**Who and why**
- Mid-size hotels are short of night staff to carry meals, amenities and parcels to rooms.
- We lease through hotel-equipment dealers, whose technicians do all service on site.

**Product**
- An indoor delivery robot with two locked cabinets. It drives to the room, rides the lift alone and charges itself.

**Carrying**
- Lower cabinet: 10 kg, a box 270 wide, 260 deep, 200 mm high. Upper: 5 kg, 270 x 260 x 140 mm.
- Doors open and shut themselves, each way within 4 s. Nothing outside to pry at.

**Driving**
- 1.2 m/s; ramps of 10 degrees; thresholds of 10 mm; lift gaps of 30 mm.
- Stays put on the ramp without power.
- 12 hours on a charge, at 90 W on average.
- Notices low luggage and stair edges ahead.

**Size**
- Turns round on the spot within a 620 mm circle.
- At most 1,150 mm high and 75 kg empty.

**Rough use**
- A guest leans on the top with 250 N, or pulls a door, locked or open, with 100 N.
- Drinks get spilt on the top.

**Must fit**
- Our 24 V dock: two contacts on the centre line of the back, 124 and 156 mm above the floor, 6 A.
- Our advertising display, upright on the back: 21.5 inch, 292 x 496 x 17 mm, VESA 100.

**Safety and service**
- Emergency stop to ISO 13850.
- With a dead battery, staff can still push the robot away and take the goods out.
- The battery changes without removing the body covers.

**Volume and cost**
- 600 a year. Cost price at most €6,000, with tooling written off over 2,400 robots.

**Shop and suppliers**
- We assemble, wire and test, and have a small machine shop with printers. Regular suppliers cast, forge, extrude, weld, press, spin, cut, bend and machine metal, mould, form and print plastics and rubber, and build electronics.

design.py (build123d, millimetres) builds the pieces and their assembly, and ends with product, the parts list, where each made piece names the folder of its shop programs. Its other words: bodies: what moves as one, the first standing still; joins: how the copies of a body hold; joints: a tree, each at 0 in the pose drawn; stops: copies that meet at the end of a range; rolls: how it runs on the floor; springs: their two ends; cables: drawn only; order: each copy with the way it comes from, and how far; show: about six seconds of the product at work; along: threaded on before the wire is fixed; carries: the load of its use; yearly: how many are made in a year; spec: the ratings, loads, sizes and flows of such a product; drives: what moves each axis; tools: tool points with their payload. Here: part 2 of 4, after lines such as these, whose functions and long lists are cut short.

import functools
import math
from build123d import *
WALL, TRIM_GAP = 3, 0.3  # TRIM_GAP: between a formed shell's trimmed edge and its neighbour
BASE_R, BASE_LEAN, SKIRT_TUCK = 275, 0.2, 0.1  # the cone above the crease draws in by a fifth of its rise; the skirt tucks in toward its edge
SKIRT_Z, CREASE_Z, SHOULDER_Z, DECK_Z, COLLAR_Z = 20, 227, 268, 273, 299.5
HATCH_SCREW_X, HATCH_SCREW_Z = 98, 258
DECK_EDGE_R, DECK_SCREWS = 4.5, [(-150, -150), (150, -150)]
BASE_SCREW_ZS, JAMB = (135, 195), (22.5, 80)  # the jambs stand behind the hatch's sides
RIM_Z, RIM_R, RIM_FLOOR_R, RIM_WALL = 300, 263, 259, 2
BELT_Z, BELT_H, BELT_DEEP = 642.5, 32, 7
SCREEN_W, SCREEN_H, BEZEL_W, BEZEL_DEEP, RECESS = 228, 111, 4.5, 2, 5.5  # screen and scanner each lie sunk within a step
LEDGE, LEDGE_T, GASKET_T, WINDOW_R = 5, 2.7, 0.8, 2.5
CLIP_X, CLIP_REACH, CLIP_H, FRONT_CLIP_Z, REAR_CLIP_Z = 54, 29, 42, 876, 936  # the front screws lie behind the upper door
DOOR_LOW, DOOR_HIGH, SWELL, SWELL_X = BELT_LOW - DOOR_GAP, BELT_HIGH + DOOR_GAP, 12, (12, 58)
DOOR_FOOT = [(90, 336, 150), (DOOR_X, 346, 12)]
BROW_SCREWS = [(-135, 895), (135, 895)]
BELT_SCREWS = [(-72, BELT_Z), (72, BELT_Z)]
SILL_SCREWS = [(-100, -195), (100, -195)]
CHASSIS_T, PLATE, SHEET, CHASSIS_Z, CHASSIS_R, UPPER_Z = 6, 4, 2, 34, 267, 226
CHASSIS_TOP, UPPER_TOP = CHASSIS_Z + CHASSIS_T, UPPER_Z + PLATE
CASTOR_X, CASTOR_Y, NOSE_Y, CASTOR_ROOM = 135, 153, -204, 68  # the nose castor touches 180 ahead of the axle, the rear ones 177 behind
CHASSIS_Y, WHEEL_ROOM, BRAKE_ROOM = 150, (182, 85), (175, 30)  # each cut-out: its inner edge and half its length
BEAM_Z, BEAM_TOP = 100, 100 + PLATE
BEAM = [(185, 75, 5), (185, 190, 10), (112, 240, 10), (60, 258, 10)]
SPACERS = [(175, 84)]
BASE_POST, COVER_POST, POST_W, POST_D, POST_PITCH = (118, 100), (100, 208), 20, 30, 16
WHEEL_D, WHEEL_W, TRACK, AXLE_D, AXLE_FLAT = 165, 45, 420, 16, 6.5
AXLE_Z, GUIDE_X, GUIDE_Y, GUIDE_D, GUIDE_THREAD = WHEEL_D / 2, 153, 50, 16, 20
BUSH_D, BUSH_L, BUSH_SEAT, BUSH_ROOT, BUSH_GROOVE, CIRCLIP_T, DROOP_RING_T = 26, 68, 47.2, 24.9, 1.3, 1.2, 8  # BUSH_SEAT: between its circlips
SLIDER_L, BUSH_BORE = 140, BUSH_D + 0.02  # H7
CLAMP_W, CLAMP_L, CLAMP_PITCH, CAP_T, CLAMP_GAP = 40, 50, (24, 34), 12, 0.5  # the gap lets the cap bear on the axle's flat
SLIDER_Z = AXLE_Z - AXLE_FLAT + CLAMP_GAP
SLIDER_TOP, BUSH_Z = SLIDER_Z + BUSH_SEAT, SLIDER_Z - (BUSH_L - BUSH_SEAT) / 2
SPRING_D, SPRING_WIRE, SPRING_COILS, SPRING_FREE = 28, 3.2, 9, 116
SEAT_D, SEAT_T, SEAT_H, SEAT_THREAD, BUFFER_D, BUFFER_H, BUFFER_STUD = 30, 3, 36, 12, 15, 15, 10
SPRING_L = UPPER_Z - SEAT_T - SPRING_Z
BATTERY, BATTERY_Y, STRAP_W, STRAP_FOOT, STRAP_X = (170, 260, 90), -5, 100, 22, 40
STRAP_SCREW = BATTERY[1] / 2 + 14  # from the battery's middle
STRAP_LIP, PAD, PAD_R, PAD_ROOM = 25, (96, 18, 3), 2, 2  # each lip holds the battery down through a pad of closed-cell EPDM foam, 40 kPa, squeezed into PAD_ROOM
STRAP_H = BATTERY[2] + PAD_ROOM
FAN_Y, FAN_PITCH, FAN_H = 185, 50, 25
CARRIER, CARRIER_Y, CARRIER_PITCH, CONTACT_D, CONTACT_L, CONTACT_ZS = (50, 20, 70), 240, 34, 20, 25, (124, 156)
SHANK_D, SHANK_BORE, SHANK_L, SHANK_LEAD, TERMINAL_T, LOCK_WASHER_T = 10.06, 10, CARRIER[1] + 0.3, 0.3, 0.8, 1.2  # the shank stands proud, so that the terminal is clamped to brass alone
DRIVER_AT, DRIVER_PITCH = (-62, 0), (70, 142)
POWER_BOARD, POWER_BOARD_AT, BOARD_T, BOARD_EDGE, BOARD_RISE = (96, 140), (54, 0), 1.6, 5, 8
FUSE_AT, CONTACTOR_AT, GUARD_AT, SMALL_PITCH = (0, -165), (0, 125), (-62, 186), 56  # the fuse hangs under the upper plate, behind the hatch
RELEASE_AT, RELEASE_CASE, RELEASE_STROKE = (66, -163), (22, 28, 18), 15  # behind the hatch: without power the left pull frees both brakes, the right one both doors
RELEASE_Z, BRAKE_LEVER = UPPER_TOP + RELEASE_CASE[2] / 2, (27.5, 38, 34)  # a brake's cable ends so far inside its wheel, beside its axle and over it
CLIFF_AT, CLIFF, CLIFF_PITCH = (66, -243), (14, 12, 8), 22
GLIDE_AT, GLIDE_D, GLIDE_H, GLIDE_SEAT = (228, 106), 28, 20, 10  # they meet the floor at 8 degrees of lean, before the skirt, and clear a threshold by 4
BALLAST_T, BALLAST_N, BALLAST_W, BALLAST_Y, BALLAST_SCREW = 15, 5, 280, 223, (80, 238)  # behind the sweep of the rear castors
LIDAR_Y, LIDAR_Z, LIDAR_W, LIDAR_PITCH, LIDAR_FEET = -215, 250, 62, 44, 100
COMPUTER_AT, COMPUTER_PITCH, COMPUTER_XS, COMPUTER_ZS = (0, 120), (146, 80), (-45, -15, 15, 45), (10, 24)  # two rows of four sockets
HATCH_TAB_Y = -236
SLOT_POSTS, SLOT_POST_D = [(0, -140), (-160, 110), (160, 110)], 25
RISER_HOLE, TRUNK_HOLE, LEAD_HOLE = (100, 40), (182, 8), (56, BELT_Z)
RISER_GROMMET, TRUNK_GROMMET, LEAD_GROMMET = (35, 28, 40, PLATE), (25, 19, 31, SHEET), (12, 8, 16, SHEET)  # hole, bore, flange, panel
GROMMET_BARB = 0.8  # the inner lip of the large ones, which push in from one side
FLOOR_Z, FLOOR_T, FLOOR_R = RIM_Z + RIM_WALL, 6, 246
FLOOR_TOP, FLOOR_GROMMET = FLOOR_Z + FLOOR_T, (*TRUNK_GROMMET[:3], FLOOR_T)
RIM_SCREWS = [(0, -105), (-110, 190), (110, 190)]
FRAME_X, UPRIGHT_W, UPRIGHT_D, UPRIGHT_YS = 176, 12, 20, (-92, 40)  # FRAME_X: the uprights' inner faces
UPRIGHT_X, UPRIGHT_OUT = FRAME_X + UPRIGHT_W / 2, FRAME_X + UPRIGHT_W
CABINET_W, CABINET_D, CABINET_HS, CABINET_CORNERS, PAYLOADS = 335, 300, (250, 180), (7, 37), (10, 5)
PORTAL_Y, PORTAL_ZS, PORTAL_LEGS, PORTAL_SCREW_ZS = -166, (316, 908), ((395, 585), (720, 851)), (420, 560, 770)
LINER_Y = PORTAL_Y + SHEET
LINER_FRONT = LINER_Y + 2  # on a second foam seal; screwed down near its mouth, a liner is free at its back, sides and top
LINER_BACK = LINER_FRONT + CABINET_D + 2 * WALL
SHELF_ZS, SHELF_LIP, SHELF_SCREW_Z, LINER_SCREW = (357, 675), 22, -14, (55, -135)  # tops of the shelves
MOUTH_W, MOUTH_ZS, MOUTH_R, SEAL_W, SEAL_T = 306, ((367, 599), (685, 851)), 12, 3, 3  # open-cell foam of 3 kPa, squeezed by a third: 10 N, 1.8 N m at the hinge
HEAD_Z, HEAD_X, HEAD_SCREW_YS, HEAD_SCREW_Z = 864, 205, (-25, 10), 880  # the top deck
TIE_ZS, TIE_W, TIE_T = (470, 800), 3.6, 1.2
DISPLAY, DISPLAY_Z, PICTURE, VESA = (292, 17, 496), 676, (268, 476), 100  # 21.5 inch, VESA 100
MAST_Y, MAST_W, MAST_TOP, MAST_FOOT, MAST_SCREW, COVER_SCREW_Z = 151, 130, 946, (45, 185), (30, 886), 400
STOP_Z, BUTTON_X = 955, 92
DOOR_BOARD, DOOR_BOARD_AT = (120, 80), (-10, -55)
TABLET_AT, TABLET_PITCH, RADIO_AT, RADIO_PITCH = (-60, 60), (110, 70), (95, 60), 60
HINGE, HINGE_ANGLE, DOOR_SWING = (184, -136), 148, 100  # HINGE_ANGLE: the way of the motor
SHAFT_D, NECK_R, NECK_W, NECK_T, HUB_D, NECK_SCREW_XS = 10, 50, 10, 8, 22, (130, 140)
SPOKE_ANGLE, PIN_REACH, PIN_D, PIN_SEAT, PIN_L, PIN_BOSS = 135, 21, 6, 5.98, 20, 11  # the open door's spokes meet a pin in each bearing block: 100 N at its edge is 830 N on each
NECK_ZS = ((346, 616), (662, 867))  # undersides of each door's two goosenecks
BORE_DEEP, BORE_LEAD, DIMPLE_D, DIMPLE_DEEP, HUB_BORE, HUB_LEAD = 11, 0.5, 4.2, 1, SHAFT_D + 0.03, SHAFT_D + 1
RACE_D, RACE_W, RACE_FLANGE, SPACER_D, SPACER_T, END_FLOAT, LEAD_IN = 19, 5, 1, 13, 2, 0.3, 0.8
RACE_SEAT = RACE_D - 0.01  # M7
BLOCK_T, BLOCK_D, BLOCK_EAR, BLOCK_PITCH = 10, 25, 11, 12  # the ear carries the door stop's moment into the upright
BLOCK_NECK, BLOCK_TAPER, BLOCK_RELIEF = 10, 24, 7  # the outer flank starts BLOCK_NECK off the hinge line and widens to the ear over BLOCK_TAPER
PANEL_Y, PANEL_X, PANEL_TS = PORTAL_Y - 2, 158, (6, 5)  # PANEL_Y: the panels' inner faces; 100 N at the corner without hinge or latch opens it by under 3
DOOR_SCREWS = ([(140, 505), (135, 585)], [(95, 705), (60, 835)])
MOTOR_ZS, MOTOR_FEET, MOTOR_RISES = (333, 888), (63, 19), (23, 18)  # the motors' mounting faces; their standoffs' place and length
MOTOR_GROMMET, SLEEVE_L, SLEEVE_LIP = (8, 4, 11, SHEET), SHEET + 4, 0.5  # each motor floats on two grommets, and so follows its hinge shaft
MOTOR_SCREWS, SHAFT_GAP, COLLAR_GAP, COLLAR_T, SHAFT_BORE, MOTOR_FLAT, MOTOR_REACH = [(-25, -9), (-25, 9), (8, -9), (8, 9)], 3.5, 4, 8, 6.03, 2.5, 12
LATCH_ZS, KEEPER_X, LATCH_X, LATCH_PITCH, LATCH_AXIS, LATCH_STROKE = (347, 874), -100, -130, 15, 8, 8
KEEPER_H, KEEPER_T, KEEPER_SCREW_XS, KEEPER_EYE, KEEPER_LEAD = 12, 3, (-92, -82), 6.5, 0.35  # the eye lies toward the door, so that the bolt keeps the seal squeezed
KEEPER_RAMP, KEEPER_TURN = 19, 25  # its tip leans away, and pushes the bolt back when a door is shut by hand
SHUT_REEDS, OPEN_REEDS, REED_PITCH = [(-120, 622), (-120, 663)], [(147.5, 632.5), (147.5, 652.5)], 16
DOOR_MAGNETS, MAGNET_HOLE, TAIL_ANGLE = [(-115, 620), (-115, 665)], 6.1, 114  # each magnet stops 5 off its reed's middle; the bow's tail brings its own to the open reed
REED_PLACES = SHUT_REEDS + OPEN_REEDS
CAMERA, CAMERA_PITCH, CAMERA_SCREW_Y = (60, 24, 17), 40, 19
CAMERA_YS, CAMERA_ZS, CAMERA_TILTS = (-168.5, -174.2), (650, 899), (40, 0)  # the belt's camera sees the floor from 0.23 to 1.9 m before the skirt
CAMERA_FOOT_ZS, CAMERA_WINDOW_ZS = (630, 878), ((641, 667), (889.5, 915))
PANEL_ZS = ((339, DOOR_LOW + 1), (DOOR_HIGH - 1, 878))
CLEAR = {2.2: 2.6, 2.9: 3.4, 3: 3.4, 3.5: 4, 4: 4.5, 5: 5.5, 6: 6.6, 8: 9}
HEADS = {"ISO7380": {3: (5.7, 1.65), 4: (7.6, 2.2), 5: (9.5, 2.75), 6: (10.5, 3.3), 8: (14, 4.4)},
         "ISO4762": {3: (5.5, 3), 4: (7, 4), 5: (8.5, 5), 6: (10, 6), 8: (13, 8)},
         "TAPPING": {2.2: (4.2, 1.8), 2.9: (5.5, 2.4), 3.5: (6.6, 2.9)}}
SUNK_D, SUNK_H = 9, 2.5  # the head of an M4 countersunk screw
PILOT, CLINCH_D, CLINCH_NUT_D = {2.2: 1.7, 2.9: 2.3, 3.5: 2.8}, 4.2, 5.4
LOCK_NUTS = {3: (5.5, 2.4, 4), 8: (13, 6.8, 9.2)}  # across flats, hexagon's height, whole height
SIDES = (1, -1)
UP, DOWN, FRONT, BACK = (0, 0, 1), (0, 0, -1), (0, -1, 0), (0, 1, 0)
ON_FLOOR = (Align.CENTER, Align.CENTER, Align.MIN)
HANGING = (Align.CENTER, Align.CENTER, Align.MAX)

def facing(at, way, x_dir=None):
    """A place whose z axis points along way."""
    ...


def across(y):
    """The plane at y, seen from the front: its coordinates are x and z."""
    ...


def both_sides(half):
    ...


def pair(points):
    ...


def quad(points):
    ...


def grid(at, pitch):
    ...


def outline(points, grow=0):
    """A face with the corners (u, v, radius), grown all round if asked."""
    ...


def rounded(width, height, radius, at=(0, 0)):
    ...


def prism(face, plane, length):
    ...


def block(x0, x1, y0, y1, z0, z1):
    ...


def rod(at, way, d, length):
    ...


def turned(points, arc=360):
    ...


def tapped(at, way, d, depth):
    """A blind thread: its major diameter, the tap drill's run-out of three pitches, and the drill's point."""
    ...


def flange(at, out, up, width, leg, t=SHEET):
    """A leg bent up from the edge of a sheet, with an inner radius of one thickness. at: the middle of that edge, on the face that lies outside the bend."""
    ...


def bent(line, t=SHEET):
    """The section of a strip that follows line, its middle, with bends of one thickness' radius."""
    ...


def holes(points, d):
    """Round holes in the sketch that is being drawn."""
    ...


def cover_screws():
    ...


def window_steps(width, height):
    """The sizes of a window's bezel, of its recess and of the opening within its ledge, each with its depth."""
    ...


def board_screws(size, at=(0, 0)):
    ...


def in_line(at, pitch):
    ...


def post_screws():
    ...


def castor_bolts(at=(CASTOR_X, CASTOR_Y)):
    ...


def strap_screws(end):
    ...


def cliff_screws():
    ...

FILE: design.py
def make_chassis_plate():
    with BuildPart() as plate:
        with BuildSketch():
            Circle(CHASSIS_R)
            Rectangle(2 * BASE_R, 2 * CHASSIS_Y, mode=Mode.INTERSECT)
            for x, y in quad([(CASTOR_X, CASTOR_Y)]):  # room for the castors to swivel
                SlotCenterPoint((1.5 * x, 1.5 * y), (x, y), 2 * CASTOR_ROOM, mode=Mode.SUBTRACT)
            holes([(0, NOSE_Y)], 2 * CASTOR_ROOM)
            for inner, half in (WHEEL_ROOM, BRAKE_ROOM):  # tyre and brake pass with 5 to spare at full droop
                with Locations(*pair([((inner + BASE_R) / 2, 0)])):
                    RectangleRounded(BASE_R - inner, 2 * half, 6, mode=Mode.SUBTRACT)
            holes(quad(SPACERS), CLEAR[6])
            holes(quad([(GUIDE_X, GUIDE_Y)]), CLEAR[8])
            holes([*grid(DRIVER_AT, DRIVER_PITCH), *in_line(CONTACTOR_AT, SMALL_PITCH)], 4)
            holes(board_screws(POWER_BOARD, POWER_BOARD_AT), 3)
            holes(quad([GLIDE_AT]), 6)
        extrude(amount=CHASSIS_T)
    return plate.part


def beam_plan(end):
    """What the front beam (-1) and the rear one (1) have in common."""
    at_end = lambda points: [(x, end * y, *r) for x, y, *r in points]
    with BuildSketch() as plan:
        add(outline(both_sides(at_end(BEAM))[::end]))
        holes(at_end(pair(castor_bolts())), CLEAR[8])
        holes(at_end(pair(SPACERS + post_screws())), CLEAR[6])
        holes(strap_screws(end), 6)
    return plan.face()


def make_front_beam():
    with BuildPart() as beam:
        with BuildSketch():
            add(beam_plan(-1))
            holes(castor_bolts((0, NOSE_Y)), CLEAR[8])
            holes(cliff_screws(), 3)
        extrude(amount=PLATE, dir=UP)
    return beam.part


def make_castor_beam():
    with BuildPart() as beam:
        with BuildSketch():
            add(beam_plan(1))
            holes([(0, FAN_Y)], 57)
            holes(grid((0, FAN_Y), (FAN_PITCH, FAN_PITCH)) + [(GUARD_AT[0], GUARD_AT[1] + s * SMALL_PITCH / 2) for s in SIDES], 4)
            holes(in_line((0, CARRIER_Y), CARRIER_PITCH), CLEAR[4])
            holes(pair([BALLAST_SCREW]), CLEAR[8])
        extrude(amount=PLATE, dir=UP)
    return beam.part


def ballast(hole):
    with BuildPart() as plate:
        with BuildSketch():
            Circle(CHASSIS_R)
            with Locations((0, BALLAST_Y)):
                Rectangle(BALLAST_W, BASE_R, align=(Align.CENTER, Align.MIN), mode=Mode.INTERSECT)
            holes(pair([BALLAST_SCREW]), hole)
            holes(in_line((0, CARRIER_Y), CARRIER_PITCH), 10)  # room for the heads of the carrier's screws
        extrude(amount=BALLAST_T)
    return plate.part


def make_ballast_plate():
    return ballast(CLEAR[8])


def make_ballast_foot():  # the lowest plate, tapped for the screws
    return ballast(8)


def make_base_post():
    height = UPPER_Z - BEAM_TOP
    with BuildPart() as post:
        Box(POST_W, POST_D, height, align=ON_FLOOR)
        add([tapped((0, s * POST_PITCH / 2, z), way, 6, 14) for s in SIDES for z, way in ((0, UP), (height, DOWN))], mode=Mode.SUBTRACT)
    return post.part


def make_cover_post():
    with BuildPart() as post:
        add(make_base_post())
        add([tapped((0, POST_D / 2, z - BEAM_TOP), FRONT, 4, 10) for z in BASE_SCREW_ZS], mode=Mode.SUBTRACT)
    return post.part


def make_axle_block():
    """Its origin lies on the axle. It slides upright, so that neither thrust nor braking changes the tyre's load."""
    low, high = SLIDER_Z - AXLE_Z, SLIDER_TOP - AXLE_Z
    with BuildPart() as clamp:
        with BuildSketch(Plane.YZ):
            with Locations((0, (low + high) / 2)):
                Rectangle(SLIDER_L, high - low)
            SlotCenterPoint((0, -5), (0, 0), AXLE_D, mode=Mode.SUBTRACT)
        extrude(amount=CLAMP_W / 2, both=True)
        with GridLocations(*CLAMP_PITCH, 2, 2):
            Hole(CLEAR[6] / 2)
        with GridLocations(0, 2 * GUIDE_Y, 1, 2):
            Hole(BUSH_BORE / 2)
        add(tapped((0, 0, high), DOWN, 4, SEAT_THREAD), mode=Mode.SUBTRACT)  # for the spring seat's stud
    return clamp.part


def make_axle_cap():
    with BuildPart() as cap:
        with BuildSketch():
            RectangleRounded(CLAMP_W, CLAMP_L, 4)
            holes(grid((0, 0), CLAMP_PITCH), 6)
        extrude(amount=CAP_T)
    return cap.part


def make_suspension_spring():
    with BuildPart() as spring:
        with BuildSketch():
            Circle(SPRING_D / 2)
            Circle(SPRING_D / 2 - SPRING_WIRE, mode=Mode.SUBTRACT)
        extrude(amount=SPRING_L)
    return spring.part


def seat_profile():
    spigot, stem = SPRING_D / 2 - SPRING_WIRE - 0.8, BUFFER_D / 2
    return [(SEAT_D / 2, 0), (SEAT_D / 2, SEAT_T), (spigot, SEAT_T), (spigot, SEAT_T + 5), (stem, SEAT_T + 10), (stem, SEAT_H - 1), (stem - 1, SEAT_H)]


def make_spring_seat():
    with BuildPart() as seat:
        add(turned([(0, 0), *seat_profile(), (0, SEAT_H)]))
        add([tapped((0, 0, 0), UP, 4, SEAT_THREAD), tapped((0, 0, SEAT_H), DOWN, 4, SEAT_THREAD)], mode=Mode.SUBTRACT)
    return seat.part


def make_battery_tray():
    edge = BATTERY[0] / 2 + 0.5 - SHEET
    with BuildPart() as tray:
        with BuildSketch():
            RectangleRounded(2 * edge, BATTERY[1] + 2 * (STRAP_FOOT + SHEET), 8)
            holes(quad([(STRAP_X, STRAP_SCREW)]), CLEAR[6])
        extrude(amount=SHEET)
        add([flange((s * edge, 0, 0), (s, 0, 0), UP, BATTERY[1], 24) for s in SIDES])
    return tray.part


def make_battery_strap():
    """Its origin lies under the middle of the battery's end."""
    half = SHEET / 2
    with BuildPart() as strap:
        add(prism(bent([(STRAP_FOOT + SHEET, half), (half, half), (half, STRAP_H + half), (-STRAP_LIP, STRAP_H + half)]), Plane.YZ.offset(-STRAP_W / 2), STRAP_W))
        with Locations(*pair([(STRAP_X, STRAP_SCREW - BATTERY[1] / 2)])):
            Hole(CLEAR[6] / 2)
    return strap.part


def make_battery_pad():
    with BuildPart() as pad:
        with BuildSketch():
            RectangleRounded(*PAD[:2], PAD_R)
        extrude(amount=PAD[2])
    return pad.part


def make_contact_carrier():
    with BuildPart() as carrier:
        Box(*CARRIER, align=ON_FLOOR)
        add([tapped((x, 0, 0), UP, 4, 14) for x, _ in in_line((0, 0), CARRIER_PITCH)], mode=Mode.SUBTRACT)
        add([rod((0, CARRIER[1] / 2, z - BEAM_TOP), FRONT, SHANK_BORE, CARRIER[1]) for z in CONTACT_ZS], mode=Mode.SUBTRACT)
    return carrier.part


def make_charging_contact():
    with BuildPart() as contact:
        Cylinder(CONTACT_D / 2, CONTACT_L, align=ON_FLOOR)
        chamfer(contact.edges().sort_by(Axis.Z)[-1], 1.5)
        Cylinder(SHANK_D / 2, SHANK_L, align=HANGING)
        chamfer(contact.edges().sort_by(Axis.Z)[0], SHANK_LEAD)
        add(tapped((0, 0, -SHANK_L), UP, 5, 12), mode=Mode.SUBTRACT)
    return contact.part


def make_upper_plate():
    tabs, root = pair([(HATCH_SCREW_X, HATCH_TAB_Y)]), HATCH_TAB_Y + 2 * PLATE
    with BuildPart() as plate:
        with BuildSketch():
            Circle(CHASSIS_R)
            for x, _ in tabs:
                add(rounded(40, 60, 3, (x, root - 30)), mode=Mode.SUBTRACT)
            holes(quad(post_screws()), CLEAR[6])
            add(rounded(LIDAR_W + 18, 2 * LIDAR_W, 5, (0, LIDAR_Y - LIDAR_W / 2 + 3)), mode=Mode.SUBTRACT)  # the lidar drops through it, and leaves by the hatch
            holes(SLOT_POSTS + quad([(GUIDE_X, GUIDE_Y)]), CLEAR[8])
            holes(pair([(GUIDE_X, 0)]), CLEAR[4])
            holes([*DECK_SCREWS, *in_line((0, LIDAR_Y), LIDAR_FEET), *grid(COMPUTER_AT, COMPUTER_PITCH)], 4)
            holes(in_line(FUSE_AT, SMALL_PITCH) + pair(in_line(RELEASE_AT, SMALL_PITCH)), 4)
            holes(pair([RISER_HOLE]), RISER_GROMMET[0])
            with Locations((0, -15)):  # lets the warm air through
                RectangleRounded(130, 130, 20, mode=Mode.SUBTRACT)
            with Locations(*pair([(TRACK / 2, 0)])):  # saves weight
                RectangleRounded(60, 160, 20, mode=Mode.SUBTRACT)
        extrude(amount=PLATE)
        add([flange((x, root, 0), FRONT, UP, 20, HATCH_SCREW_Z + 7 - UPPER_Z, PLATE) for x, _ in tabs])
        add([rod((x, y, HATCH_SCREW_Z - UPPER_Z), BACK, 4, PLATE) for x, y in tabs], mode=Mode.SUBTRACT)
    return plate.part


def make_lidar_bracket():
    top, side, end = LIDAR_Z - UPPER_Z + SHEET / 2, LIDAR_W / 2 + 5, LIDAR_FEET / 2 + 8
    with BuildPart() as bracket:
        add(prism(bent(both_sides([(end, SHEET / 2), (side, SHEET / 2), (side, top)])), across(LIDAR_W / 2), LIDAR_W))
        with Locations(*in_line((0, 0), LIDAR_FEET)):
            Hole(CLEAR[4] / 2)
        with GridLocations(LIDAR_PITCH, LIDAR_PITCH, 2, 2):
            Hole(CLEAR[3] / 2)
    return bracket.part


def make_slot_post():
    height = FLOOR_Z - UPPER_TOP
    with BuildPart() as post:
        Cylinder(SLOT_POST_D / 2 - 0.5, height, align=ON_FLOOR)
        chamfer(post.edges().filter_by(GeomType.CIRCLE), 1)
        add([tapped((0, 0, 0), UP, 8, 18), tapped((0, 0, height), DOWN, 8, 18)], mode=Mode.SUBTRACT)
    return post.part


def circuit_board(size):
    with BuildPart() as board:
        with BuildSketch():
            Rectangle(*size)
            holes(board_screws(size), 3.2)
        extrude(amount=BOARD_T)
    return board.part


def make_power_board():
    return circuit_board(POWER_BOARD)


def make_door_board():
    return circuit_board(DOOR_BOARD)


# ---- The body's frame

def on_hinge(z, flip=False):
    """A place on the hinge line whose x points out of the body's corner."""
    return Location((*HINGE, z), (0, 0, HINGE_ANGLE - 180)) * Rot(180 * flip, 0, 0)


def motor_feet():
    return [tuple((on_hinge(0) * Pos(-MOTOR_FEET[0], s * MOTOR_FEET[1])).position)[:2] for s in SIDES]


def upright_places():
    return pair([(UPRIGHT_X, y) for y in UPRIGHT_YS])


def block_zs():
    """The undersides of the four bearing blocks, each next to its gooseneck."""
    step = SPACER_T + RACE_FLANGE
    return [z for low, high in NECK_ZS for z in (low + NECK_T + step + END_FLOAT, high - step - BLOCK_T)]


def make_body_floor():
    with BuildPart() as floor:
        with BuildSketch():
            Circle(FLOOR_R)
            holes(SLOT_POSTS, CLEAR[8])
            holes(upright_places(), CLEAR[5])
            holes([*RIM_SCREWS, *SILL_SCREWS, *pair([MAST_FOOT])], 4)
            holes(motor_feet(), 3)
            holes(pair([TRUNK_HOLE])[1:], FLOOR_GROMMET[0])
        extrude(amount=FLOOR_T)
    return floor.part


def upright(block_holes):
    height = HEAD_Z - FLOOR_TOP
    cross = lambda y, z, d: rod((-UPRIGHT_W / 2, y, z - FLOOR_TOP), (1, 0, 0), d, UPRIGHT_W)
    with BuildPart() as bar:
        Box(UPRIGHT_W, UPRIGHT_D, height, align=ON_FLOOR)
        add([tapped((0, 0, 0), UP, 5, 12), tapped((0, 0, height), DOWN, 5, 12)], mode=Mode.SUBTRACT)
        add([cross(0, z, CLEAR[4]) for z in PORTAL_SCREW_ZS], mode=Mode.SUBTRACT)
        add([cross(y, z, 4) for y, z in [(0, BELT_Z), *[(0, z + SHELF_SCREW_Z) for z in SHELF_ZS], *block_holes]], mode=Mode.SUBTRACT)
    return bar.part


def block_screws():
    return pair([(BLOCK_PITCH / 2, z + BLOCK_T / 2) for z in block_zs()])


def make_upright():
    return upright([])


def make_hinge_upright():
    return upright(block_screws())


def make_shelf():
    edge, back = FRAME_X - 2 * SHEET, LINER_BACK - WALL
    first, last = UPRIGHT_YS[0] - UPRIGHT_D / 2, UPRIGHT_YS[1] + UPRIGHT_D / 2
    with BuildPart() as shelf:
        with BuildSketch():
            add(outline(both_sides([(FRAME_X - 7, LINER_Y, 3), (FRAME_X - 7, first - 14, 3), (edge, first - 8, 3), (edge, back, 35)])))  # narrower beside the bearing blocks
            with Locations(*pair([(75, (LINER_Y + back) / 2)])):
                RectangleRounded(90, 190, 20, mode=Mode.SUBTRACT)
            holes(pair([LINER_SCREW]), CLINCH_NUT_D)
        extrude(amount=-SHEET)
        add([flange((s * edge, (first + last) / 2, 0), (s, 0, 0), DOWN, last - first, SHELF_LIP) for s in SIDES])
        add([rod((-FRAME_X, y, SHELF_SCREW_Z), (1, 0, 0), CLEAR[4], 2 * FRAME_X) for y in UPRIGHT_YS], mode=Mode.SUBTRACT)
    return shelf.part


def liner_body(level, inset):
    with BuildPart() as body:
        with BuildSketch(Plane.XY.offset(inset)):
            half, (front, rear) = CABINET_W / 2 + WALL - inset, [r + WALL - inset for r in CABINET_CORNERS]
            add(outline(both_sides([(half, LINER_FRONT + inset, front + 1), (half, LINER_BACK - inset, rear)])))
        extrude(amount=CABINET_HS[level] + 2 * (WALL - inset), dir=UP)
        fillet(body.edges().filter_by(Plane.XY), CABINET_CORNERS[0] + WALL - inset)
    return body.part


def mouth(level, grow=0):
    low, high = MOUTH_ZS[level]
    return rounded(MOUTH_W + 2 * grow, high - low + 2 * grow, MOUTH_R + grow, (0, (low + high) / 2))


def liner(level):
    with BuildPart() as box:
        add(liner_body(level, 0))
        add(liner_body(level, WALL), mode=Mode.SUBTRACT)
        extrude(Pos(0, 0, -SHELF_ZS[level]) * (across(LINER_FRONT) * mouth(level)), 6, BACK, mode=Mode.SUBTRACT)
        add([rod((x, y, 0), UP, CLEAR[4], WALL) for x, y in pair([LINER_SCREW])], mode=Mode.SUBTRACT)
    return box.part


def make_lower_liner():
    return liner(0)


def make_upper_liner():
    return liner(1)


def head_screws():
    return grid(TABLET_AT, TABLET_PITCH) + in_line(RADIO_AT, RADIO_PITCH)


def make_top_deck():
    edge, back, first, last = HEAD_X - 2 * SHEET, MAST_Y - 2 * SHEET, HEAD_SCREW_YS[0] - 14, HEAD_SCREW_YS[1] + 14
    front = UPRIGHT_YS[0] - UPRIGHT_D / 2
    with BuildPart() as deck:
        with BuildSketch():
            add(outline(both_sides([(FRAME_X - 5, LINER_Y, 3), (FRAME_X - 5, front, 3), (UPRIGHT_OUT, front, 3), (UPRIGHT_OUT, first - 30, 5), (edge, first - 14, 5), (edge, last + 14, 5), (UPRIGHT_OUT, last + 30, 5), (UPRIGHT_OUT - 12, back - 35, 20), (140, back, 20)])))
            holes(upright_places(), CLEAR[5])
            holes(pair([TRUNK_HOLE]), TRUNK_GROMMET[0])
            holes([*motor_feet(), *board_screws(DOOR_BOARD, DOOR_BOARD_AT), *head_screws()], CLINCH_D)
        extrude(amount=SHEET)
        add([flange((s * edge, (first + last) / 2, 0), (s, 0, 0), UP, last - first, HEAD_SCREW_Z + 9 - HEAD_Z) for s in SIDES])
        add(flange((0, back, 0), BACK, UP, 90, MAST_SCREW[1] + 10 - HEAD_Z))
        add([rod((-HEAD_X, y, HEAD_SCREW_Z - HEAD_Z), (1, 0, 0), 4.2, 2 * HEAD_X) for y in HEAD_SCREW_YS], mode=Mode.SUBTRACT)
        add([rod((x, MAST_Y, z - HEAD_Z), FRONT, CLEAR[4], SHEET) for x, z in pair([MAST_SCREW])], mode=Mode.SUBTRACT)
    return deck.part


def make_display_post():
    root = FLOOR_TOP + 2 * SHEET
    with BuildPart() as post:
        with BuildSketch(across(MAST_Y)):
            add(outline(both_sides([(MAST_W / 2, root, 0), (MAST_W / 2, MAST_TOP, 5), (24, MAST_TOP, 3), (24, STOP_Z - 26, 8)])))
            holes([*grid((0, DISPLAY_Z), (VESA, VESA)), *cover_screws()[2:]], CLEAR[4])  # VESA 100
            holes([*pair([MAST_SCREW]), *cover_screws()[:2]], CLINCH_NUT_D)
        extrude(amount=SHEET, dir=BACK)
        add(flange((0, MAST_Y, root), DOWN, BACK, MAST_W, MAST_FOOT[1] + 12 - MAST_Y))
        add([rod((x, y, FLOOR_TOP), UP, CLEAR[4], SHEET) for x, y in pair([MAST_FOOT])], mode=Mode.SUBTRACT)
    return post.part


def make_door_frame():
    edge, (low, high) = FRAME_X - 2 * SHEET, PORTAL_ZS
    with BuildPart() as frame:
        with BuildSketch(across(PORTAL_Y)):
            add(rounded(2 * edge, high - low, 4, (0, (low + high) / 2)))
            add([mouth(0), mouth(1)], mode=Mode.SUBTRACT)
            add([rounded(100, NECK_T + 4, 2, (NECK_SCREW_XS[0] + 40, z + NECK_T / 2)) for zs in NECK_ZS for z in zs], mode=Mode.SUBTRACT)
            add([rounded(36, KEEPER_H + 4, 2, (KEEPER_X + 13, z)) for z in LATCH_ZS], mode=Mode.SUBTRACT)
            add([rounded(CAMERA[0] + 4, b - a, 2, (0, (a + b) / 2)) for a, b in CAMERA_WINDOW_ZS], mode=Mode.SUBTRACT)
            holes([*BELT_SCREWS, *BROW_SCREWS, *[p for z in LATCH_ZS for p in in_line((LATCH_X, z), LATCH_PITCH)], *pair([(CAMERA_PITCH / 2, z) for z in CAMERA_FOOT_ZS])], CLEAR[3])
            holes([p for at in REED_PLACES for p in in_line(at, REED_PITCH)], CLEAR[3])
            for x, z in pair([(CLIP_X, FRONT_CLIP_Z)]):  # the top's front screws stay in their clips, and are tightened with the upper door open
                SlotCenterPoint((x, high), (x, z), CLEAR[4], mode=Mode.SUBTRACT)
            holes(pair([LEAD_HOLE]), LEAD_GROMMET[0])  # for the belt lights' leads
        extrude(amount=SHEET, dir=BACK)
        for a, b in PORTAL_LEGS:
            add([flange((s * edge, PORTAL_Y, (a + b) / 2), (s, 0, 0), BACK, b - a, UPRIGHT_YS[0] + UPRIGHT_D / 2 - PORTAL_Y) for s in SIDES])
        add([rod((-FRAME_X, UPRIGHT_YS[0], z), (1, 0, 0), CLINCH_NUT_D, 2 * FRAME_X) for z in PORTAL_SCREW_ZS], mode=Mode.SUBTRACT)
    return frame.part


def door_seal(level):
    with BuildPart() as seal:
        with BuildSketch():
            add(mouth(level, SEAL_W))
            add(mouth(level), mode=Mode.SUBTRACT)
        extrude(amount=SEAL_T, dir=UP)
    return seal.part


def make_lower_seal():
    return door_seal(0)


def make_upper_seal():
    return door_seal(1)


def make_top_clip():
    """Its origin lies in the hole for its clinch nut, on the outer face."""
    with BuildPart() as clip:
        add(prism(bent([(SHEET / 2, -7), (SHEET / 2, CLIP_H - SHEET / 2), (CLIP_REACH + 7, CLIP_H - SHEET / 2)]), Plane.YZ.offset(-7), 14))
        add([rod((0, 0, 0), BACK, CLINCH_NUT_D, SHEET), rod((0, CLIP_REACH, CLIP_H), DOWN, 4.2, SHEET)], mode=Mode.SUBTRACT)
    return clip.part


def gasket_sizes():
    _, (width, height, _), (*inner, _) = window_steps(SCREEN_W, SCREEN_H)
    return (width - 1, height - 1), inner


def make_screen_gasket():
    outer, inner = gasket_sizes()
    with BuildPart() as gasket:
        with BuildSketch():
            RectangleRounded(*outer, WINDOW_R)
            RectangleRounded(*inner, WINDOW_R, mode=Mode.SUBTRACT)
        extrude(amount=GASKET_T)
    return gasket.part


def on_camera(level):
    """The middle of a camera's face; it looks along -y."""
    return Location((0, CAMERA_YS[level], CAMERA_ZS[level]), (CAMERA_TILTS[level], 0, 0))


def camera_bracket(level):
    """A foot on the back of the door frame, and a leg under the camera."""
    tip = (on_camera(level) * Pos(0, CAMERA[1] + 1, -(CAMERA[2] + SHEET) / 2)).position
    y, foot = LINER_Y + SHEET / 2, CAMERA_FOOT_ZS[level]
    knee = tip.Z - (tip.Y - y) * math.tan(math.radians(CAMERA_TILTS[level]))
    with BuildPart() as bracket:
        add(prism(bent([(y, foot - 6), (y, knee), (tip.Y, tip.Z)]), Plane.YZ.offset(-CAMERA_PITCH / 2 - 7), CAMERA_PITCH + 14))
        for x, _ in in_line((0, 0), CAMERA_PITCH):
            add([rod((x, LINER_Y, foot), BACK, 3, SHEET), on_camera(level) * rod((x, CAMERA_SCREW_Y, -CAMERA[2] / 2), DOWN, CLEAR[3], SHEET)], mode=Mode.SUBTRACT)
    return bracket.part


def make_belt_bracket():
    return camera_bracket(0)


def make_visor_bracket():
    return camera_bracket(1)

# ---- The doors' works

def neck_screws(level):
    return [(x, z + NECK_T / 2) for z in NECK_ZS[level] for x in NECK_SCREW_XS]


def door_panel(level):
    low, high = PANEL_ZS[level]
    notch = lambda z, way: [(SWELL_X[1], z, 10), (SWELL_X[0], z + way * SWELL, 10)]
    foot = [(DOOR_FOOT[0][0], low, 30), (PANEL_X - 12, low + 5, 3), (PANEL_X, low + 45, 10), (PANEL_X, high, 3)]
    head = [(PANEL_X, low, 3), (PANEL_X, high, 3), (CLIP_X + 14, high, 3), (CLIP_X + 8, FRONT_CLIP_Z - 7, 3)]  # lower where the top's screws stand
    with BuildPart() as panel:
        with BuildSketch():
            add(outline(both_sides(notch(low, 1)[::-1] + head if level else foot + notch(high, -1))))
            holes([*pair(DOOR_SCREWS[level]), *[(x, LATCH_ZS[level]) for x in KEEPER_SCREW_XS]], CLEAR[3])
            holes([DOOR_MAGNETS[level]], MAGNET_HOLE)
        extrude(amount=PANEL_TS[level], dir=UP)
        with Locations(*[(x, z, PANEL_TS[level]) for x, z in neck_screws(level)]):
            CounterSinkHole(CLEAR[4] / 2, SUNK_D / 2, counter_sink_angle=90)
    return panel.part


def make_lower_panel():
    return door_panel(0)


def make_upper_panel():
    return door_panel(1)


def on_bow(angle):
    return Vector(NECK_R, 0).rotate(Axis.Z, angle)


def make_gooseneck():
    """Its origin lies on the hinge line. The bow swings round the edge of the side shell."""
    face, (first, last) = PANEL_Y - HINGE[1], [x - HINGE[0] for x in NECK_SCREW_XS]
    with BuildPart() as neck:
        with BuildSketch():
            Circle(HUB_D / 2)
            SlotCenterPoint(on_bow(SPOKE_ANGLE) / 2, (0, 0), NECK_W)
            SlotArc(Edge.make_circle(NECK_R, start_angle=TAIL_ANGLE, end_angle=245), NECK_W)
            add(outline([(first - 6, face, 0), (last + 4, face, 0), (last - 4, face + 20, 0), (first - 6, face + 20, 5)]))
            with Locations((0, face)):
                Rectangle(200, 50, align=(Align.CENTER, Align.MAX), mode=Mode.SUBTRACT)
            holes([on_bow(TAIL_ANGLE)], 4.1)
        extrude(amount=NECK_T, dir=UP)
        with Locations((0, 0, NECK_T)):
            CounterSinkHole(HUB_BORE / 2, HUB_LEAD / 2, counter_sink_angle=90)
        add([tapped((x, face, NECK_T / 2), BACK, 4, 9.5) for x in (first, last)], mode=Mode.SUBTRACT)
        add(rod((0, 0, NECK_T / 2), -on_bow(HINGE_ANGLE), 4, HUB_D), mode=Mode.SUBTRACT)
    return neck.part


def stop_pin():
    """Where it stands, from the hinge line: against the flank of the open door's spoke."""
    return Vector(PIN_REACH, (NECK_W + PIN_D) / 2).rotate(Axis.Z, SPOKE_ANGLE + DOOR_SWING)


def make_bearing_block():
    """Its origin lies on the hinge line; its heel bears on the upright's front, its ear on the outer face."""
    x, y = UPRIGHT_OUT - HINGE[0], UPRIGHT_YS[0] - UPRIGHT_D / 2 - HINGE[1]
    with BuildPart() as housing:
        with BuildSketch() as plan:
            Circle(BLOCK_D / 2)
            add(outline([(-7, 0, 0), (BLOCK_NECK, 0, 0), (x + BLOCK_EAR, BLOCK_TAPER, 10), (x + BLOCK_EAR, y + UPRIGHT_D + 2, 2), (x, y + UPRIGHT_D + 2, 1), (x, y, 0), (-7, y, 1)]))
            SlotCenterPoint(stop_pin() / 2, (0, 0), PIN_BOSS)
            fillet([v for v in plan.vertices() if abs(Vector(v).length - BLOCK_D / 2) < 0.01 and abs(v.Y) > 1], 5)
            holes([stop_pin()], PIN_SEAT)  # P7
            holes([(x - BLOCK_RELIEF / 2, y)], BLOCK_RELIEF)  # the cutter's relief at the upright's corner lies in the heel, and leaves the ear whole
            holes([(0, 0)], RACE_SEAT)
        extrude(amount=BLOCK_T, dir=UP)
        add([rod((x, y + (UPRIGHT_D + s * BLOCK_PITCH) / 2, BLOCK_T / 2), (1, 0, 0), CLEAR[4], BLOCK_EAR) for s in SIDES], mode=Mode.SUBTRACT)
    return housing.part


def shaft_length(level):
    return abs((NECK_ZS[0][1] + NECK_T, NECK_ZS[1][0])[level] - MOTOR_ZS[level]) - SHAFT_GAP


def dimple_zs(level):
    """Where the goosenecks' set screws bite, from the shaft's driven end."""
    return [abs(z + NECK_T / 2 - MOTOR_ZS[level]) - SHAFT_GAP for z in NECK_ZS[level]]


def hinge_shaft(level):
    """It stands on its driven end, which takes the gear motor's 6 mm shaft."""
    with BuildPart() as shaft:
        Cylinder(SHAFT_D / 2, shaft_length(level), align=ON_FLOOR)
        chamfer(shaft.edges().filter_by(GeomType.CIRCLE), LEAD_IN)
        add(turned([(0, 0), (SHAFT_BORE / 2 + BORE_LEAD, 0), (SHAFT_BORE / 2, BORE_LEAD), (SHAFT_BORE / 2, BORE_DEEP), (2.9, BORE_DEEP), (2.9, BORE_DEEP + 0.7), (0, BORE_DEEP + 2.4)]), mode=Mode.SUBTRACT)
        add(rod((0, 0, COLLAR_GAP + COLLAR_T / 2 - SHAFT_GAP), (1, 0, 0), DIMPLE_D, SHAFT_D), mode=Mode.SUBTRACT)
        point = turned([(0, 0), (DIMPLE_D / 2, 0), (DIMPLE_D / 2, DIMPLE_DEEP), (0, DIMPLE_DEEP + 0.3 * DIMPLE_D)])
        add([facing((SHAFT_D / 2, 0, z), (-1, 0, 0)) * point for z in dimple_zs(level)], mode=Mode.SUBTRACT)
    return shaft.part


def make_lower_shaft():
    return hinge_shaft(0)


def make_upper_shaft():
    return hinge_shaft(1)


def make_hinge_spacer():
    with BuildPart() as spacer:
        Cylinder(SPACER_D / 2, SPACER_T, align=ON_FLOOR)
        Hole((SHAFT_D + 0.1) / 2)
    return spacer.part


def make_motor_plate():
    reach, half = MOTOR_FEET
    side = [(14.5, 16, 6), (-35, 16, 10), (-reach + 8, half + 8, 10), (-reach - 8, half + 8, 7)]
    with BuildPart() as plate:
        with BuildSketch():
            add(outline(side + [(x, -y, r) for x, y, r in side[::-1]]))
            holes([(0, 0)], 11)
            holes(MOTOR_SCREWS, CLEAR[3])
            holes([(-reach, s * half) for s in SIDES], MOTOR_GROMMET[0])
        extrude(amount=SHEET, dir=UP)
    return plate.part


def make_keeper():
    """Its origin lies on the door panel, under the middle of its tongue."""
    bolt = LINER_Y + LATCH_AXIS - PANEL_Y
    knee = Vector(0, bolt + 8)
    tip = knee + Vector(0, KEEPER_RAMP).rotate(Axis.Z, -KEEPER_TURN)
    with BuildPart() as keeper:
        add(prism(bent([(KEEPER_SCREW_XS[1] - KEEPER_X + 5, KEEPER_T / 2), (0, KEEPER_T / 2), knee, tip], KEEPER_T), Plane.XY.offset(-KEEPER_H / 2), KEEPER_H))
        add([rod((x - KEEPER_X, 0, 0), BACK, 3, KEEPER_T) for x in KEEPER_SCREW_XS], mode=Mode.SUBTRACT)
        add(rod((-KEEPER_T, bolt - KEEPER_LEAD, 0), (1, 0, 0), KEEPER_EYE, 2 * KEEPER_T), mode=Mode.SUBTRACT)
    return keeper.part


# ---- Standard parts

@functools.cache
def make_screw(kind, d, length):
    with BuildPart() as screw:
        Cylinder(d / 2, length, align=HANGING)
        chamfer(screw.edges().sort_by(Axis.Z)[0], 0.1 * d)
        top = 0
        if kind in HEADS:
            width, top = HEADS[kind][d]
            Cylinder(width / 2, top, align=ON_FLOOR)
            fillet(screw.edges().sort_by(Axis.Z)[-1], top * (0.15 if kind == "ISO4762" else 0.7))
        elif kind == "ISO10642":
            Cone(d / 2, SUNK_D / 2, SUNK_H, align=HANGING)
        with BuildSketch(Plane.XY.offset(top)):
            RegularPolygon(0.3 * d, 6, major_radius=False)
        extrude(amount=-0.4 * d, mode=Mode.SUBTRACT)
    return screw.part


def make_nut(d, flats, height):
    with BuildPart() as nut:
        with BuildSketch():
            RegularPolygon(flats / 2, 6, major_radius=False)
            Circle(d / 2, mode=Mode.SUBTRACT)
        extrude(amount=height)
    return nut.part


def make_lock_nut(d):
    flats, hexagon, height = LOCK_NUTS[d]
    with BuildPart() as nut:
        add(make_nut(d, flats, hexagon))
        add(turned([(d / 2, hexagon), (0.47 * flats, hexagon), (0.4 * flats, height), (d / 2, height)]))
    return nut.part


def make_ring(bore, outer, thickness):
    with BuildPart() as ring:
        Cylinder(outer / 2, thickness, align=ON_FLOOR)
        Hole(bore / 2)
    return ring.part


def make_ring_terminal():  # ring, barrel and sleeve are one piece
    with BuildPart() as terminal:
        add(make_ring(5.3, 9.5, TERMINAL_T))
        add([block(3, 8, -1.7, 1.7, 0, TERMINAL_T), rod((7.3, 0, 2.45), (1, 0, 0), 4.9, 10.5)])
    return terminal.part


def make_motor_sleeve():
    """Its flange lies on z = 0, on the grommet's upper lip."""
    outer = MOTOR_GROMMET[1] / 2
    return turned([(1.6, -SLEEVE_L), (outer, -SLEEVE_L), (outer, 0), (5, 0), (5, SLEEVE_LIP), (1.6, SLEEVE_LIP)])


def make_stop_pin():
    with BuildPart() as pin:
        Cylinder(PIN_D / 2 + 0.005, PIN_L, align=ON_FLOOR)  # m6
        chamfer(pin.edges().filter_by(GeomType.CIRCLE), 0.4)
    return pin.part


def make_standoff(length, thread=6):
    with BuildPart() as standoff:
        add(make_nut(3, 5.5, length))
        Cylinder(1.5, 6, align=HANGING)
        Cylinder(1.6, length - thread, align=ON_FLOOR)
    return standoff.part


def make_beam_spacer():
    length = BEAM_Z - CHASSIS_TOP
    with BuildPart() as spacer:
        add(make_nut(6, 10, length))
        add(rod((0, 0, 14), UP, 7, length - 28))
    return spacer.part


def make_clinch_standoff(rise):
    return turned([(1.5, 0), (CLINCH_D / 2, 0), (CLINCH_D / 2, rise + SHEET), (1.5, rise + SHEET)])


def make_clinch_nut():
    return turned([(2, -0.9), (CLINCH_NUT_D / 2, -0.9), (CLINCH_NUT_D / 2, 0), (3.95, 0), (3.95, 2), (2, 2)])


def make_grommet(hole, bore, outer, panel):
    """The panel's lower face lies on z = 0."""
    lip = lambda z, way: [(hole / 2, z), (outer / 2, z, 0.8), (outer / 2, z + 2 * way, 0.8), (bore / 2, z + 2 * way, 0.4)]
    barb = [(hole / 2, 0), (hole / 2 + GROMMET_BARB, 0), (hole / 2 - GROMMET_BARB, -2), (bore / 2, -2, 0.4)]
    return turned((barb if hole > 20 else lip(0, -1))[::-1] + lip(panel, 1))


def make_tie(bundle):
    """Drawn tight round an upright and the bundle of this depth in front of it."""
    front = -UPRIGHT_D / 2 - bundle
    loop = both_sides([(UPRIGHT_W / 2, front, min(bundle, UPRIGHT_W / 2) - 0.5), (UPRIGHT_W / 2, UPRIGHT_D / 2, 0)])
    with BuildPart() as tie:
        extrude(outline(loop, TIE_T), TIE_W, UP)
        extrude(outline(loop), TIE_W, UP, mode=Mode.SUBTRACT)
        add(block(-3, 3, UPRIGHT_D / 2, UPRIGHT_D / 2 + 5, -1.2, TIE_W + 1.2))
    return tie.part


def make_panel_nut(d, outer, height):
    return turned([(d / 2, 0), (outer / 2, 0), (outer / 2, -height), (d / 2, -height)])


def make_magnet(d, length):
    with BuildPart() as magnet:
        Cylinder(d / 2, length, align=ON_FLOOR)
    return magnet.part


def make_guide_shaft():
    length = UPPER_Z - CHASSIS_TOP
    with BuildPart() as shaft:
        Cylinder(GUIDE_D / 2, length, align=ON_FLOOR)
        chamfer(shaft.edges().filter_by(GeomType.CIRCLE), 0.5)
        add([tapped((0, 0, 0), UP, 8, GUIDE_THREAD), tapped((0, 0, length), DOWN, 8, GUIDE_THREAD)], mode=Mode.SUBTRACT)
    return shaft.part


def make_ball_bush():  # its balls and seals are left out
    with BuildPart() as bush:
        add(make_ring(GUIDE_D + 0.04, BUSH_D - 0.01, BUSH_L))
        chamfer(bush.edges().filter_by(GeomType.CIRCLE).group_by(SortBy.RADIUS)[-1], 0.5)
        with Locations(*[(0, 0, (BUSH_L - BUSH_GROOVE + s * (BUSH_SEAT + BUSH_GROOVE)) / 2) for s in SIDES]):
            add(make_ring(BUSH_ROOT, BUSH_D + 1, BUSH_GROOVE), mode=Mode.SUBTRACT)
    return bush.part


def make_circlip():
    inner = BUSH_ROOT / 2
    with BuildPart() as ring:
        with BuildSketch():
            with Locations((0, 0.6)):
                Circle(inner + 2.6)  # off centre: the ring thins toward its lugs
            add([rounded(4, 8, 1, (x, -inner)) for x in (-4.1, 4.1)])
            Circle(inner, mode=Mode.SUBTRACT)
            add(rounded(4.2, 10, 0, (0, -inner)), mode=Mode.SUBTRACT)
            holes(pair([(4.1, -inner - 2)]), 2)
        extrude(amount=CIRCLIP_T, dir=UP)
    return ring.part


def make_glide():
    """Its top lies on z = 0, under the chassis plate; the screw's head is sunk."""
    bore, sink, edge = CLEAR[6] / 2, 6.5, GLIDE_D / 2
    return turned([(bore, 0), (edge, 0), (edge, -GLIDE_H, 2), (sink, -GLIDE_H), (sink, -GLIDE_SEAT), (bore, -GLIDE_SEAT)])


def make_buffer():
    return turned([(0, -BUFFER_STUD), (2, -BUFFER_STUD), (2, 0), (BUFFER_D / 2, 0), (BUFFER_D / 2, BUFFER_H, 2), (0, BUFFER_H)])


def ball_path(radius):
    # The row of balls is one bead of the inner ring, in the outer ring's raceway
    return [(radius, RACE_W / 2 - 1), (radius + 0.7, RACE_W / 2 - 0.5), (radius + 0.7, RACE_W / 2 + 0.5), (radius, RACE_W / 2 + 1)]


def make_outer_race():
    return turned([(7.6, 0), (10.5, 0), (10.5, RACE_FLANGE), (RACE_D / 2, RACE_FLANGE), (RACE_D / 2, RACE_W, 0.3), (7.6, RACE_W), *ball_path(7.6)[::-1]])


def make_inner_race():
    return turned([(SHAFT_D / 2, 0), (6.5, 0), (6.5, 0.4), (7.55, 0.4), *ball_path(7.55), (7.55, RACE_W - 0.4), (6.5, RACE_W - 0.4), (6.5, RACE_W), (SHAFT_D / 2, RACE_W)])


def make_collar():
    with BuildPart() as collar:
        Cylinder(9.5, COLLAR_T, align=ON_FLOOR)
        Hole(HUB_BORE / 2)
        add(rod((0, 0, COLLAR_T / 2), (1, 0, 0), 4, 10), mode=Mode.SUBTRACT)
    return collar.part


# ---- Units as sold

CASTOR_D = 75  # wheel diameter
CASTOR_W = 25  # tread width
CASTOR_H = 100  # total height, floor to plate top
CASTOR_PL = 77  # plate length
CASTOR_PW = 67  # plate width
CASTOR_PT = 2.5  # plate thickness
CASTOR_HX = 61.5  # bolt holes apart, along the plate's length
CASTOR_HY = 51.5  # bolt holes apart, along its width
CASTOR_HOLE = 8.2  # bolt hole
CASTOR_OFF = 24  # axle behind the swivel axis
CASTOR_HUB = 32  # hub length, between the fork's legs
CASTOR_AXLE = 8  # axle bolt
CASTOR_T = 2.5  # fork sheet thickness
CASTOR_RACE = 50  # diameter of the swivel bearing
CASTOR_RH = 9  # height of the swivel bearing


def make_castor_plate():
    with BuildPart() as plate:
        with Locations((0, 0, -CASTOR_PT / 2)):
            Box(CASTOR_PL, CASTOR_PW, CASTOR_PT)
        fillet(plate.edges().filter_by(Axis.Z), 2.5 * CASTOR_PT)
        with GridLocations(CASTOR_HX, CASTOR_HY, 2, 2):
            Hole(CASTOR_HOLE / 2)
        with Locations((0, 0, -CASTOR_PT)):  # upper ball race
            Cone(0.36 * CASTOR_RACE, 0.46 * CASTOR_RACE, 0.45 * CASTOR_RH, rotation=(180, 0, 0), align=(Align.CENTER, Align.CENTER, Align.MIN))
        floor = CASTOR_PT + CASTOR_RH + CASTOR_T
        with Locations((0, 0, -floor / 2 - 0.2)):  # king pin, riveted under the fork
            Cylinder(CASTOR_AXLE / 2 + 1, floor + 0.4 - CASTOR_PT)
        with Locations((0, 0, -floor - 0.2)):
            Cone(0.8 * CASTOR_AXLE + 1, 0.6 * CASTOR_AXLE, 0.3 * CASTOR_AXLE, rotation=(180, 0, 0), align=(Align.CENTER, Align.CENTER, Align.MIN))
        Cylinder(0.8 * CASTOR_AXLE, CASTOR_PT, mode=Mode.SUBTRACT)  # the pin's head lies sunk in the plate
    return plate.part


def make_castor_fork():
    top, axle = -CASTOR_PT - CASTOR_RH, CASTOR_D / 2 - CASTOR_H
    with BuildPart() as fork:
        with BuildSketch(Plane.YZ):  # bent sheet: a crown and two legs
            with Locations((0, top - CASTOR_H)):
                RectangleRounded(CASTOR_HUB + 2 * CASTOR_T, 2 * CASTOR_H, 2.5 * CASTOR_T)
                RectangleRounded(CASTOR_HUB, 2 * CASTOR_H - 2 * CASTOR_T, 1.5 * CASTOR_T, mode=Mode.SUBTRACT)
        extrude(amount=2 * CASTOR_D, both=True)
        with BuildSketch(Plane.XZ):  # outline from the side
            with Locations((-CASTOR_OFF, axle)):
                Circle(1.3 * CASTOR_AXLE)
            with Locations((0, top - CASTOR_RH / 2)):
                Rectangle(CASTOR_RACE, CASTOR_RH)
            make_hull()
        extrude(amount=CASTOR_D, both=True, mode=Mode.INTERSECT)
        with Locations((0, 0, top)):  # lower ball race
            Cone(CASTOR_RACE / 2, 0.46 * CASTOR_RACE, 0.5 * CASTOR_RH, align=(Align.CENTER, Align.CENTER, Align.MIN))
        with Locations((0, 0, top)):
            Cylinder(CASTOR_AXLE / 2 + 1.1, 3 * CASTOR_RH, mode=Mode.SUBTRACT)
        with Locations(Location((-CASTOR_OFF, 0, axle), (90, 0, 0))):
            Cylinder(CASTOR_AXLE / 2, CASTOR_HUB + 2 * CASTOR_T + 1.6 * CASTOR_AXLE)
        for side in (-1, 1):  # bolt head and nut
            with BuildSketch(Plane((-CASTOR_OFF, side * (CASTOR_HUB / 2 + CASTOR_T), axle), (1, 0, 0), (0, side, 0))):
                RegularPolygon(0.8 * CASTOR_AXLE, 6, major_radius=False)
            extrude(amount=0.65 * CASTOR_AXLE)
    return fork.part


def make_castor_wheel():
    with BuildPart() as wheel:
        with Locations(Location((-CASTOR_OFF, 0, CASTOR_D / 2 - CASTOR_H), (90, 0, 0))):
            Cylinder(CASTOR_D / 2, CASTOR_W)
        fillet(wheel.edges().filter_by(GeomType.CIRCLE), 0.16 * CASTOR_W)
        for side in (-1, 1):
            with Locations(Location((-CASTOR_OFF, side * CASTOR_W / 2, CASTOR_D / 2 - CASTOR_H), (90, 0, 0))):
                Cylinder(0.38 * CASTOR_D, 0.06 * CASTOR_W, mode=Mode.SUBTRACT)  # the rim lies in from the tread
                Cylinder(0.33 * CASTOR_D, 0.6 * CASTOR_W, mode=Mode.SUBTRACT)
        with Locations(Location((-CASTOR_OFF, 0, CASTOR_D / 2 - CASTOR_H), (90, 0, 0))):
            Cylinder(0.9 * CASTOR_AXLE + 2, CASTOR_HUB - 0.4)
            Cylinder(CASTOR_AXLE / 2 + 0.1, 2 * CASTOR_HUB, mode=Mode.SUBTRACT)
    return wheel.part


def make_hub_stator():
    """The fixed axle with its flat, the spring brake and the wound stator; z points out of the robot, x down."""
    end, (inside, beside, over) = TRACK / 2 - GUIDE_X + CLAMP_W / 2 + 5, BRAKE_LEVER
    with BuildPart() as stator:
        add(turned([(0, -end), (AXLE_D / 2, -end, 0.8), (AXLE_D / 2, -32), (32, -32, 2), (32, -23), (AXLE_D / 2, -23), (AXLE_D / 2, -14), (54, -14), (54, 14), (AXLE_D / 2, 14), (AXLE_D / 2, 19), (0, 19)]))
        add(block(AXLE_FLAT, 10, -10, 10, -end, -34), mode=Mode.SUBTRACT)
        add(rod((0, 0, -end), UP, 9, 12), mode=Mode.SUBTRACT)  # the cable leaves through the axle
        # The brake's release lever, its wire and the stop for the sheath are drawn at rest, as one with the housing
        add([block(x, x + 6, 5, beside + 5, -inside - 2.5, -inside + 2.5) for x in (-over, -3)])
        add(rod((-over, beside, -inside), (1, 0, 0), 1.5, over))
    return stator.part


def make_hub_rotor():
    with BuildPart() as rotor:
        add(turned([(0, 22), (30, 22), (34, 20), (64, 20), (64, -20), (34, -20), (30, -22), (8.05, -22), (8.05, -15), (55, -15), (55, 15), (8.05, 15), (8.05, 19.5), (0, 19.5)]))
        with Locations((0, 0, 20)), PolarLocations(58, 6):
            Cylinder(3, 1.5, align=ON_FLOOR)
    return rotor.part


def make_tyre():
    radius, half = WHEEL_D / 2, WHEEL_W / 2
    with BuildPart() as tyre:
        add(turned([(64, -half), (radius, -half, 8), (radius, half, 8), (64, half)]))
        add([turned([(radius - 2, z - 1), (radius + 1, z - 1), (radius + 1, z + 1), (radius - 2, z + 1)]) for z in (-9, 9)], mode=Mode.SUBTRACT)
    return tyre.part


def make_gear_motor():
    """Worm gearbox 46 x 32 with its motor and Hall encoder; the mounting face lies on z = 0."""
    with BuildPart() as motor:
        extrude(rounded(46, 32, 3, (-8.5, 0)), 25, DOWN)
        add([rod((-31.5, 0, -12.5), (-1, 0, 0), 24.4, 31), rod((-62.5, 0, -12.5), (-1, 0, 0), 22, 10), rod((0, 0, 0), UP, 10, 0.8)])
        add([rod((0, 0, -23), UP, 6.1, 30), *[rod((x, y, 0), DOWN, 3, 5) for x, y in MOTOR_SCREWS]], mode=Mode.SUBTRACT)
    return motor.part


def make_gear_motor_shaft():
    with BuildPart() as shaft:
        add(rod((0, 0, -23), UP, 6, 23 + MOTOR_REACH))
        chamfer(shaft.edges().sort_by(Axis.Z)[-1], 0.4)
        add(block(MOTOR_FLAT, 4, -3, 3, 3, MOTOR_REACH), mode=Mode.SUBTRACT)
    return shaft.part


def make_latch():
    with BuildPart() as frame:
        Box(34, 14, 16, align=ON_FLOOR)
        add([rod((-17, 0, LATCH_AXIS), (1, 0, 0), 5.1, 34), *[rod((x, 0, 0), UP, 3, 4.5) for x, _ in in_line((0, 0), LATCH_PITCH)]], mode=Mode.SUBTRACT)
    return frame.part


def make_latch_bolt():
    """Drawn shot; the release cable pulls on its tail."""
    with BuildPart() as bolt:
        add([rod((-17, 0, LATCH_AXIS), (1, 0, 0), 5, 52), rod((-17, 0, LATCH_AXIS), (-1, 0, 0), 10, 4), rod((17 + LATCH_STROKE, 0, LATCH_AXIS), (1, 0, 0), 8, 1)])
        chamfer(bolt.edges().sort_by(Axis.X)[-1], 1)
    return bolt.part


def cased(size, screws, d, foot=None, fins=0, sockets=()):
    """A unit in a case, on a foot plate with holes for its screws; sockets: boxes (x, y, z, width, depth, height) on its outside."""
    width, depth, height = size
    with BuildPart() as unit:
        extrude(rounded(width, depth, 3), height, UP)
        if foot:
            extrude(rounded(*foot, 3), SHEET, UP)
        if fins:
            with Locations((0, 0, height)), GridLocations(width / (fins + 1), 0, fins, 1):
                Box(width / (fins + 1) / 2, depth, 6, align=HANGING, mode=Mode.SUBTRACT)
        for x, y, z, *box in sockets:
            with Locations((x, y, z)):
                Box(*box)
        with Locations(*screws):
            Hole(d / 2)
    return unit.part


def make_servo_driver():
    return cased((97, 124, 24), grid((0, 0), DRIVER_PITCH), CLEAR[4], (97, 152), sockets=[(0, y, 28, 70, 10, 8) for y in (-45, 0, 45)])


def make_fuse_case():
    return cased((42, 24, 22), in_line((0, 0), SMALL_PITCH), CLEAR[4], (68, 24))


def make_release_pull():
    width, depth, height = RELEASE_CASE
    with BuildPart() as pull:
        add(cased(RELEASE_CASE, in_line((0, 0), SMALL_PITCH), CLEAR[4], (68, depth)))
        add([rod((0, 9, height / 2), FRONT, 10.1, RELEASE_STROKE + 3), rod((0, 0, height / 2), FRONT, 5.1, depth)], mode=Mode.SUBTRACT)
    return pull.part


def make_release_ring():
    rise = RELEASE_CASE[2] / 2
    with BuildPart() as ring:
        add([rod((0, 9, rise), FRONT, 10, 3), rod((0, 9, rise), FRONT, 5, 49), Pos(0, -52, rise - 1.5) * make_ring(21, 27, 3)])
    return ring.part


def make_cliff_sensor():
    return cased(CLIFF, in_line((0, 0), CLIFF_PITCH), CLEAR[3], (CLIFF_PITCH + 7, CLIFF[1]))


def make_contactor():
    return cased((42, 36, 34), in_line((0, 0), SMALL_PITCH), CLEAR[4], (68, 20))


def make_computer():
    return cased((130, 100, 40), grid((0, 0), COMPUTER_PITCH), CLEAR[4], (160, 100), 12, [(x, -52, z, 18, 4, 11) for x in COMPUTER_XS for z in COMPUTER_ZS])


def make_interface_computer():
    return cased((96, 60, 14), grid((0, 0), TABLET_PITCH), CLEAR[3], (120, 80), 10, [(x, y, 7, 16, 8, 10) for x in (-36, -12, 12, 36) for y in (-34, 34)])


def make_lift_radio():
    return cased((48, 40, 18), in_line((0, 0), RADIO_PITCH), CLEAR[3], (70, 40))


def make_battery():
    with BuildPart() as battery:
        Box(*BATTERY, align=ON_FLOOR)
        fillet(battery.edges(), 5)
        add(block(52, 80, -120, -70, BATTERY[2], BATTERY[2] + 14))  # keyed power and charge socket, toward the hatch
    return battery.part


def make_lidar():
    with BuildPart() as lidar:
        extrude(rounded(LIDAR_W, LIDAR_W, 5), DECK_Z + 3 - LIDAR_Z, UP)
        Cylinder(27, RIM_Z - 1.5 - LIDAR_Z, align=ON_FLOOR)
        fillet(lidar.edges().sort_by(Axis.Z)[-1], 2)
        add([rod((x, y, 0), UP, 3, 6) for x, y in grid((0, 0), (LIDAR_PITCH, LIDAR_PITCH))], mode=Mode.SUBTRACT)
    return lidar.part


def make_fan():
    with BuildPart() as fan:
        with BuildSketch():
            RectangleRounded(60, 60, 4)
            Circle(28.5, mode=Mode.SUBTRACT)
            holes(grid((0, 0), (FAN_PITCH, FAN_PITCH)), 4.3)
        extrude(amount=FAN_H)
        Cylinder(15.5, 3, align=ON_FLOOR)
        with PolarLocations(22, 3):
            Box(15, 3, 3, align=ON_FLOOR)
    return fan.part


def make_fan_rotor():
    with BuildPart() as rotor:
        add(rod((0, 0, 3), UP, 31, 20))
        with Locations((0, 0, 14)), PolarLocations(20.5, 7):
            Box(12.5, 15, 1, rotation=(55, 0, 0))
    return rotor.part


def make_display():
    with BuildPart() as display:
        add(block(-DISPLAY[0] / 2, DISPLAY[0] / 2, 4, 4 + DISPLAY[1], -DISPLAY[2] / 2, DISPLAY[2] / 2))
        extrude(across(4 + DISPLAY[1]) * rounded(PICTURE[0] - 1, PICTURE[1] - 1, 3), WALL - 0.5, BACK)  # cover glass
        add([rod((x, 0, z), BACK, 10, 4) for x, z in grid((0, 0), (VESA, VESA))])
        add([rod((x, 0, z), BACK, 4, 8) for x, z in grid((0, 0), (VESA, VESA))], mode=Mode.SUBTRACT)
    return display.part
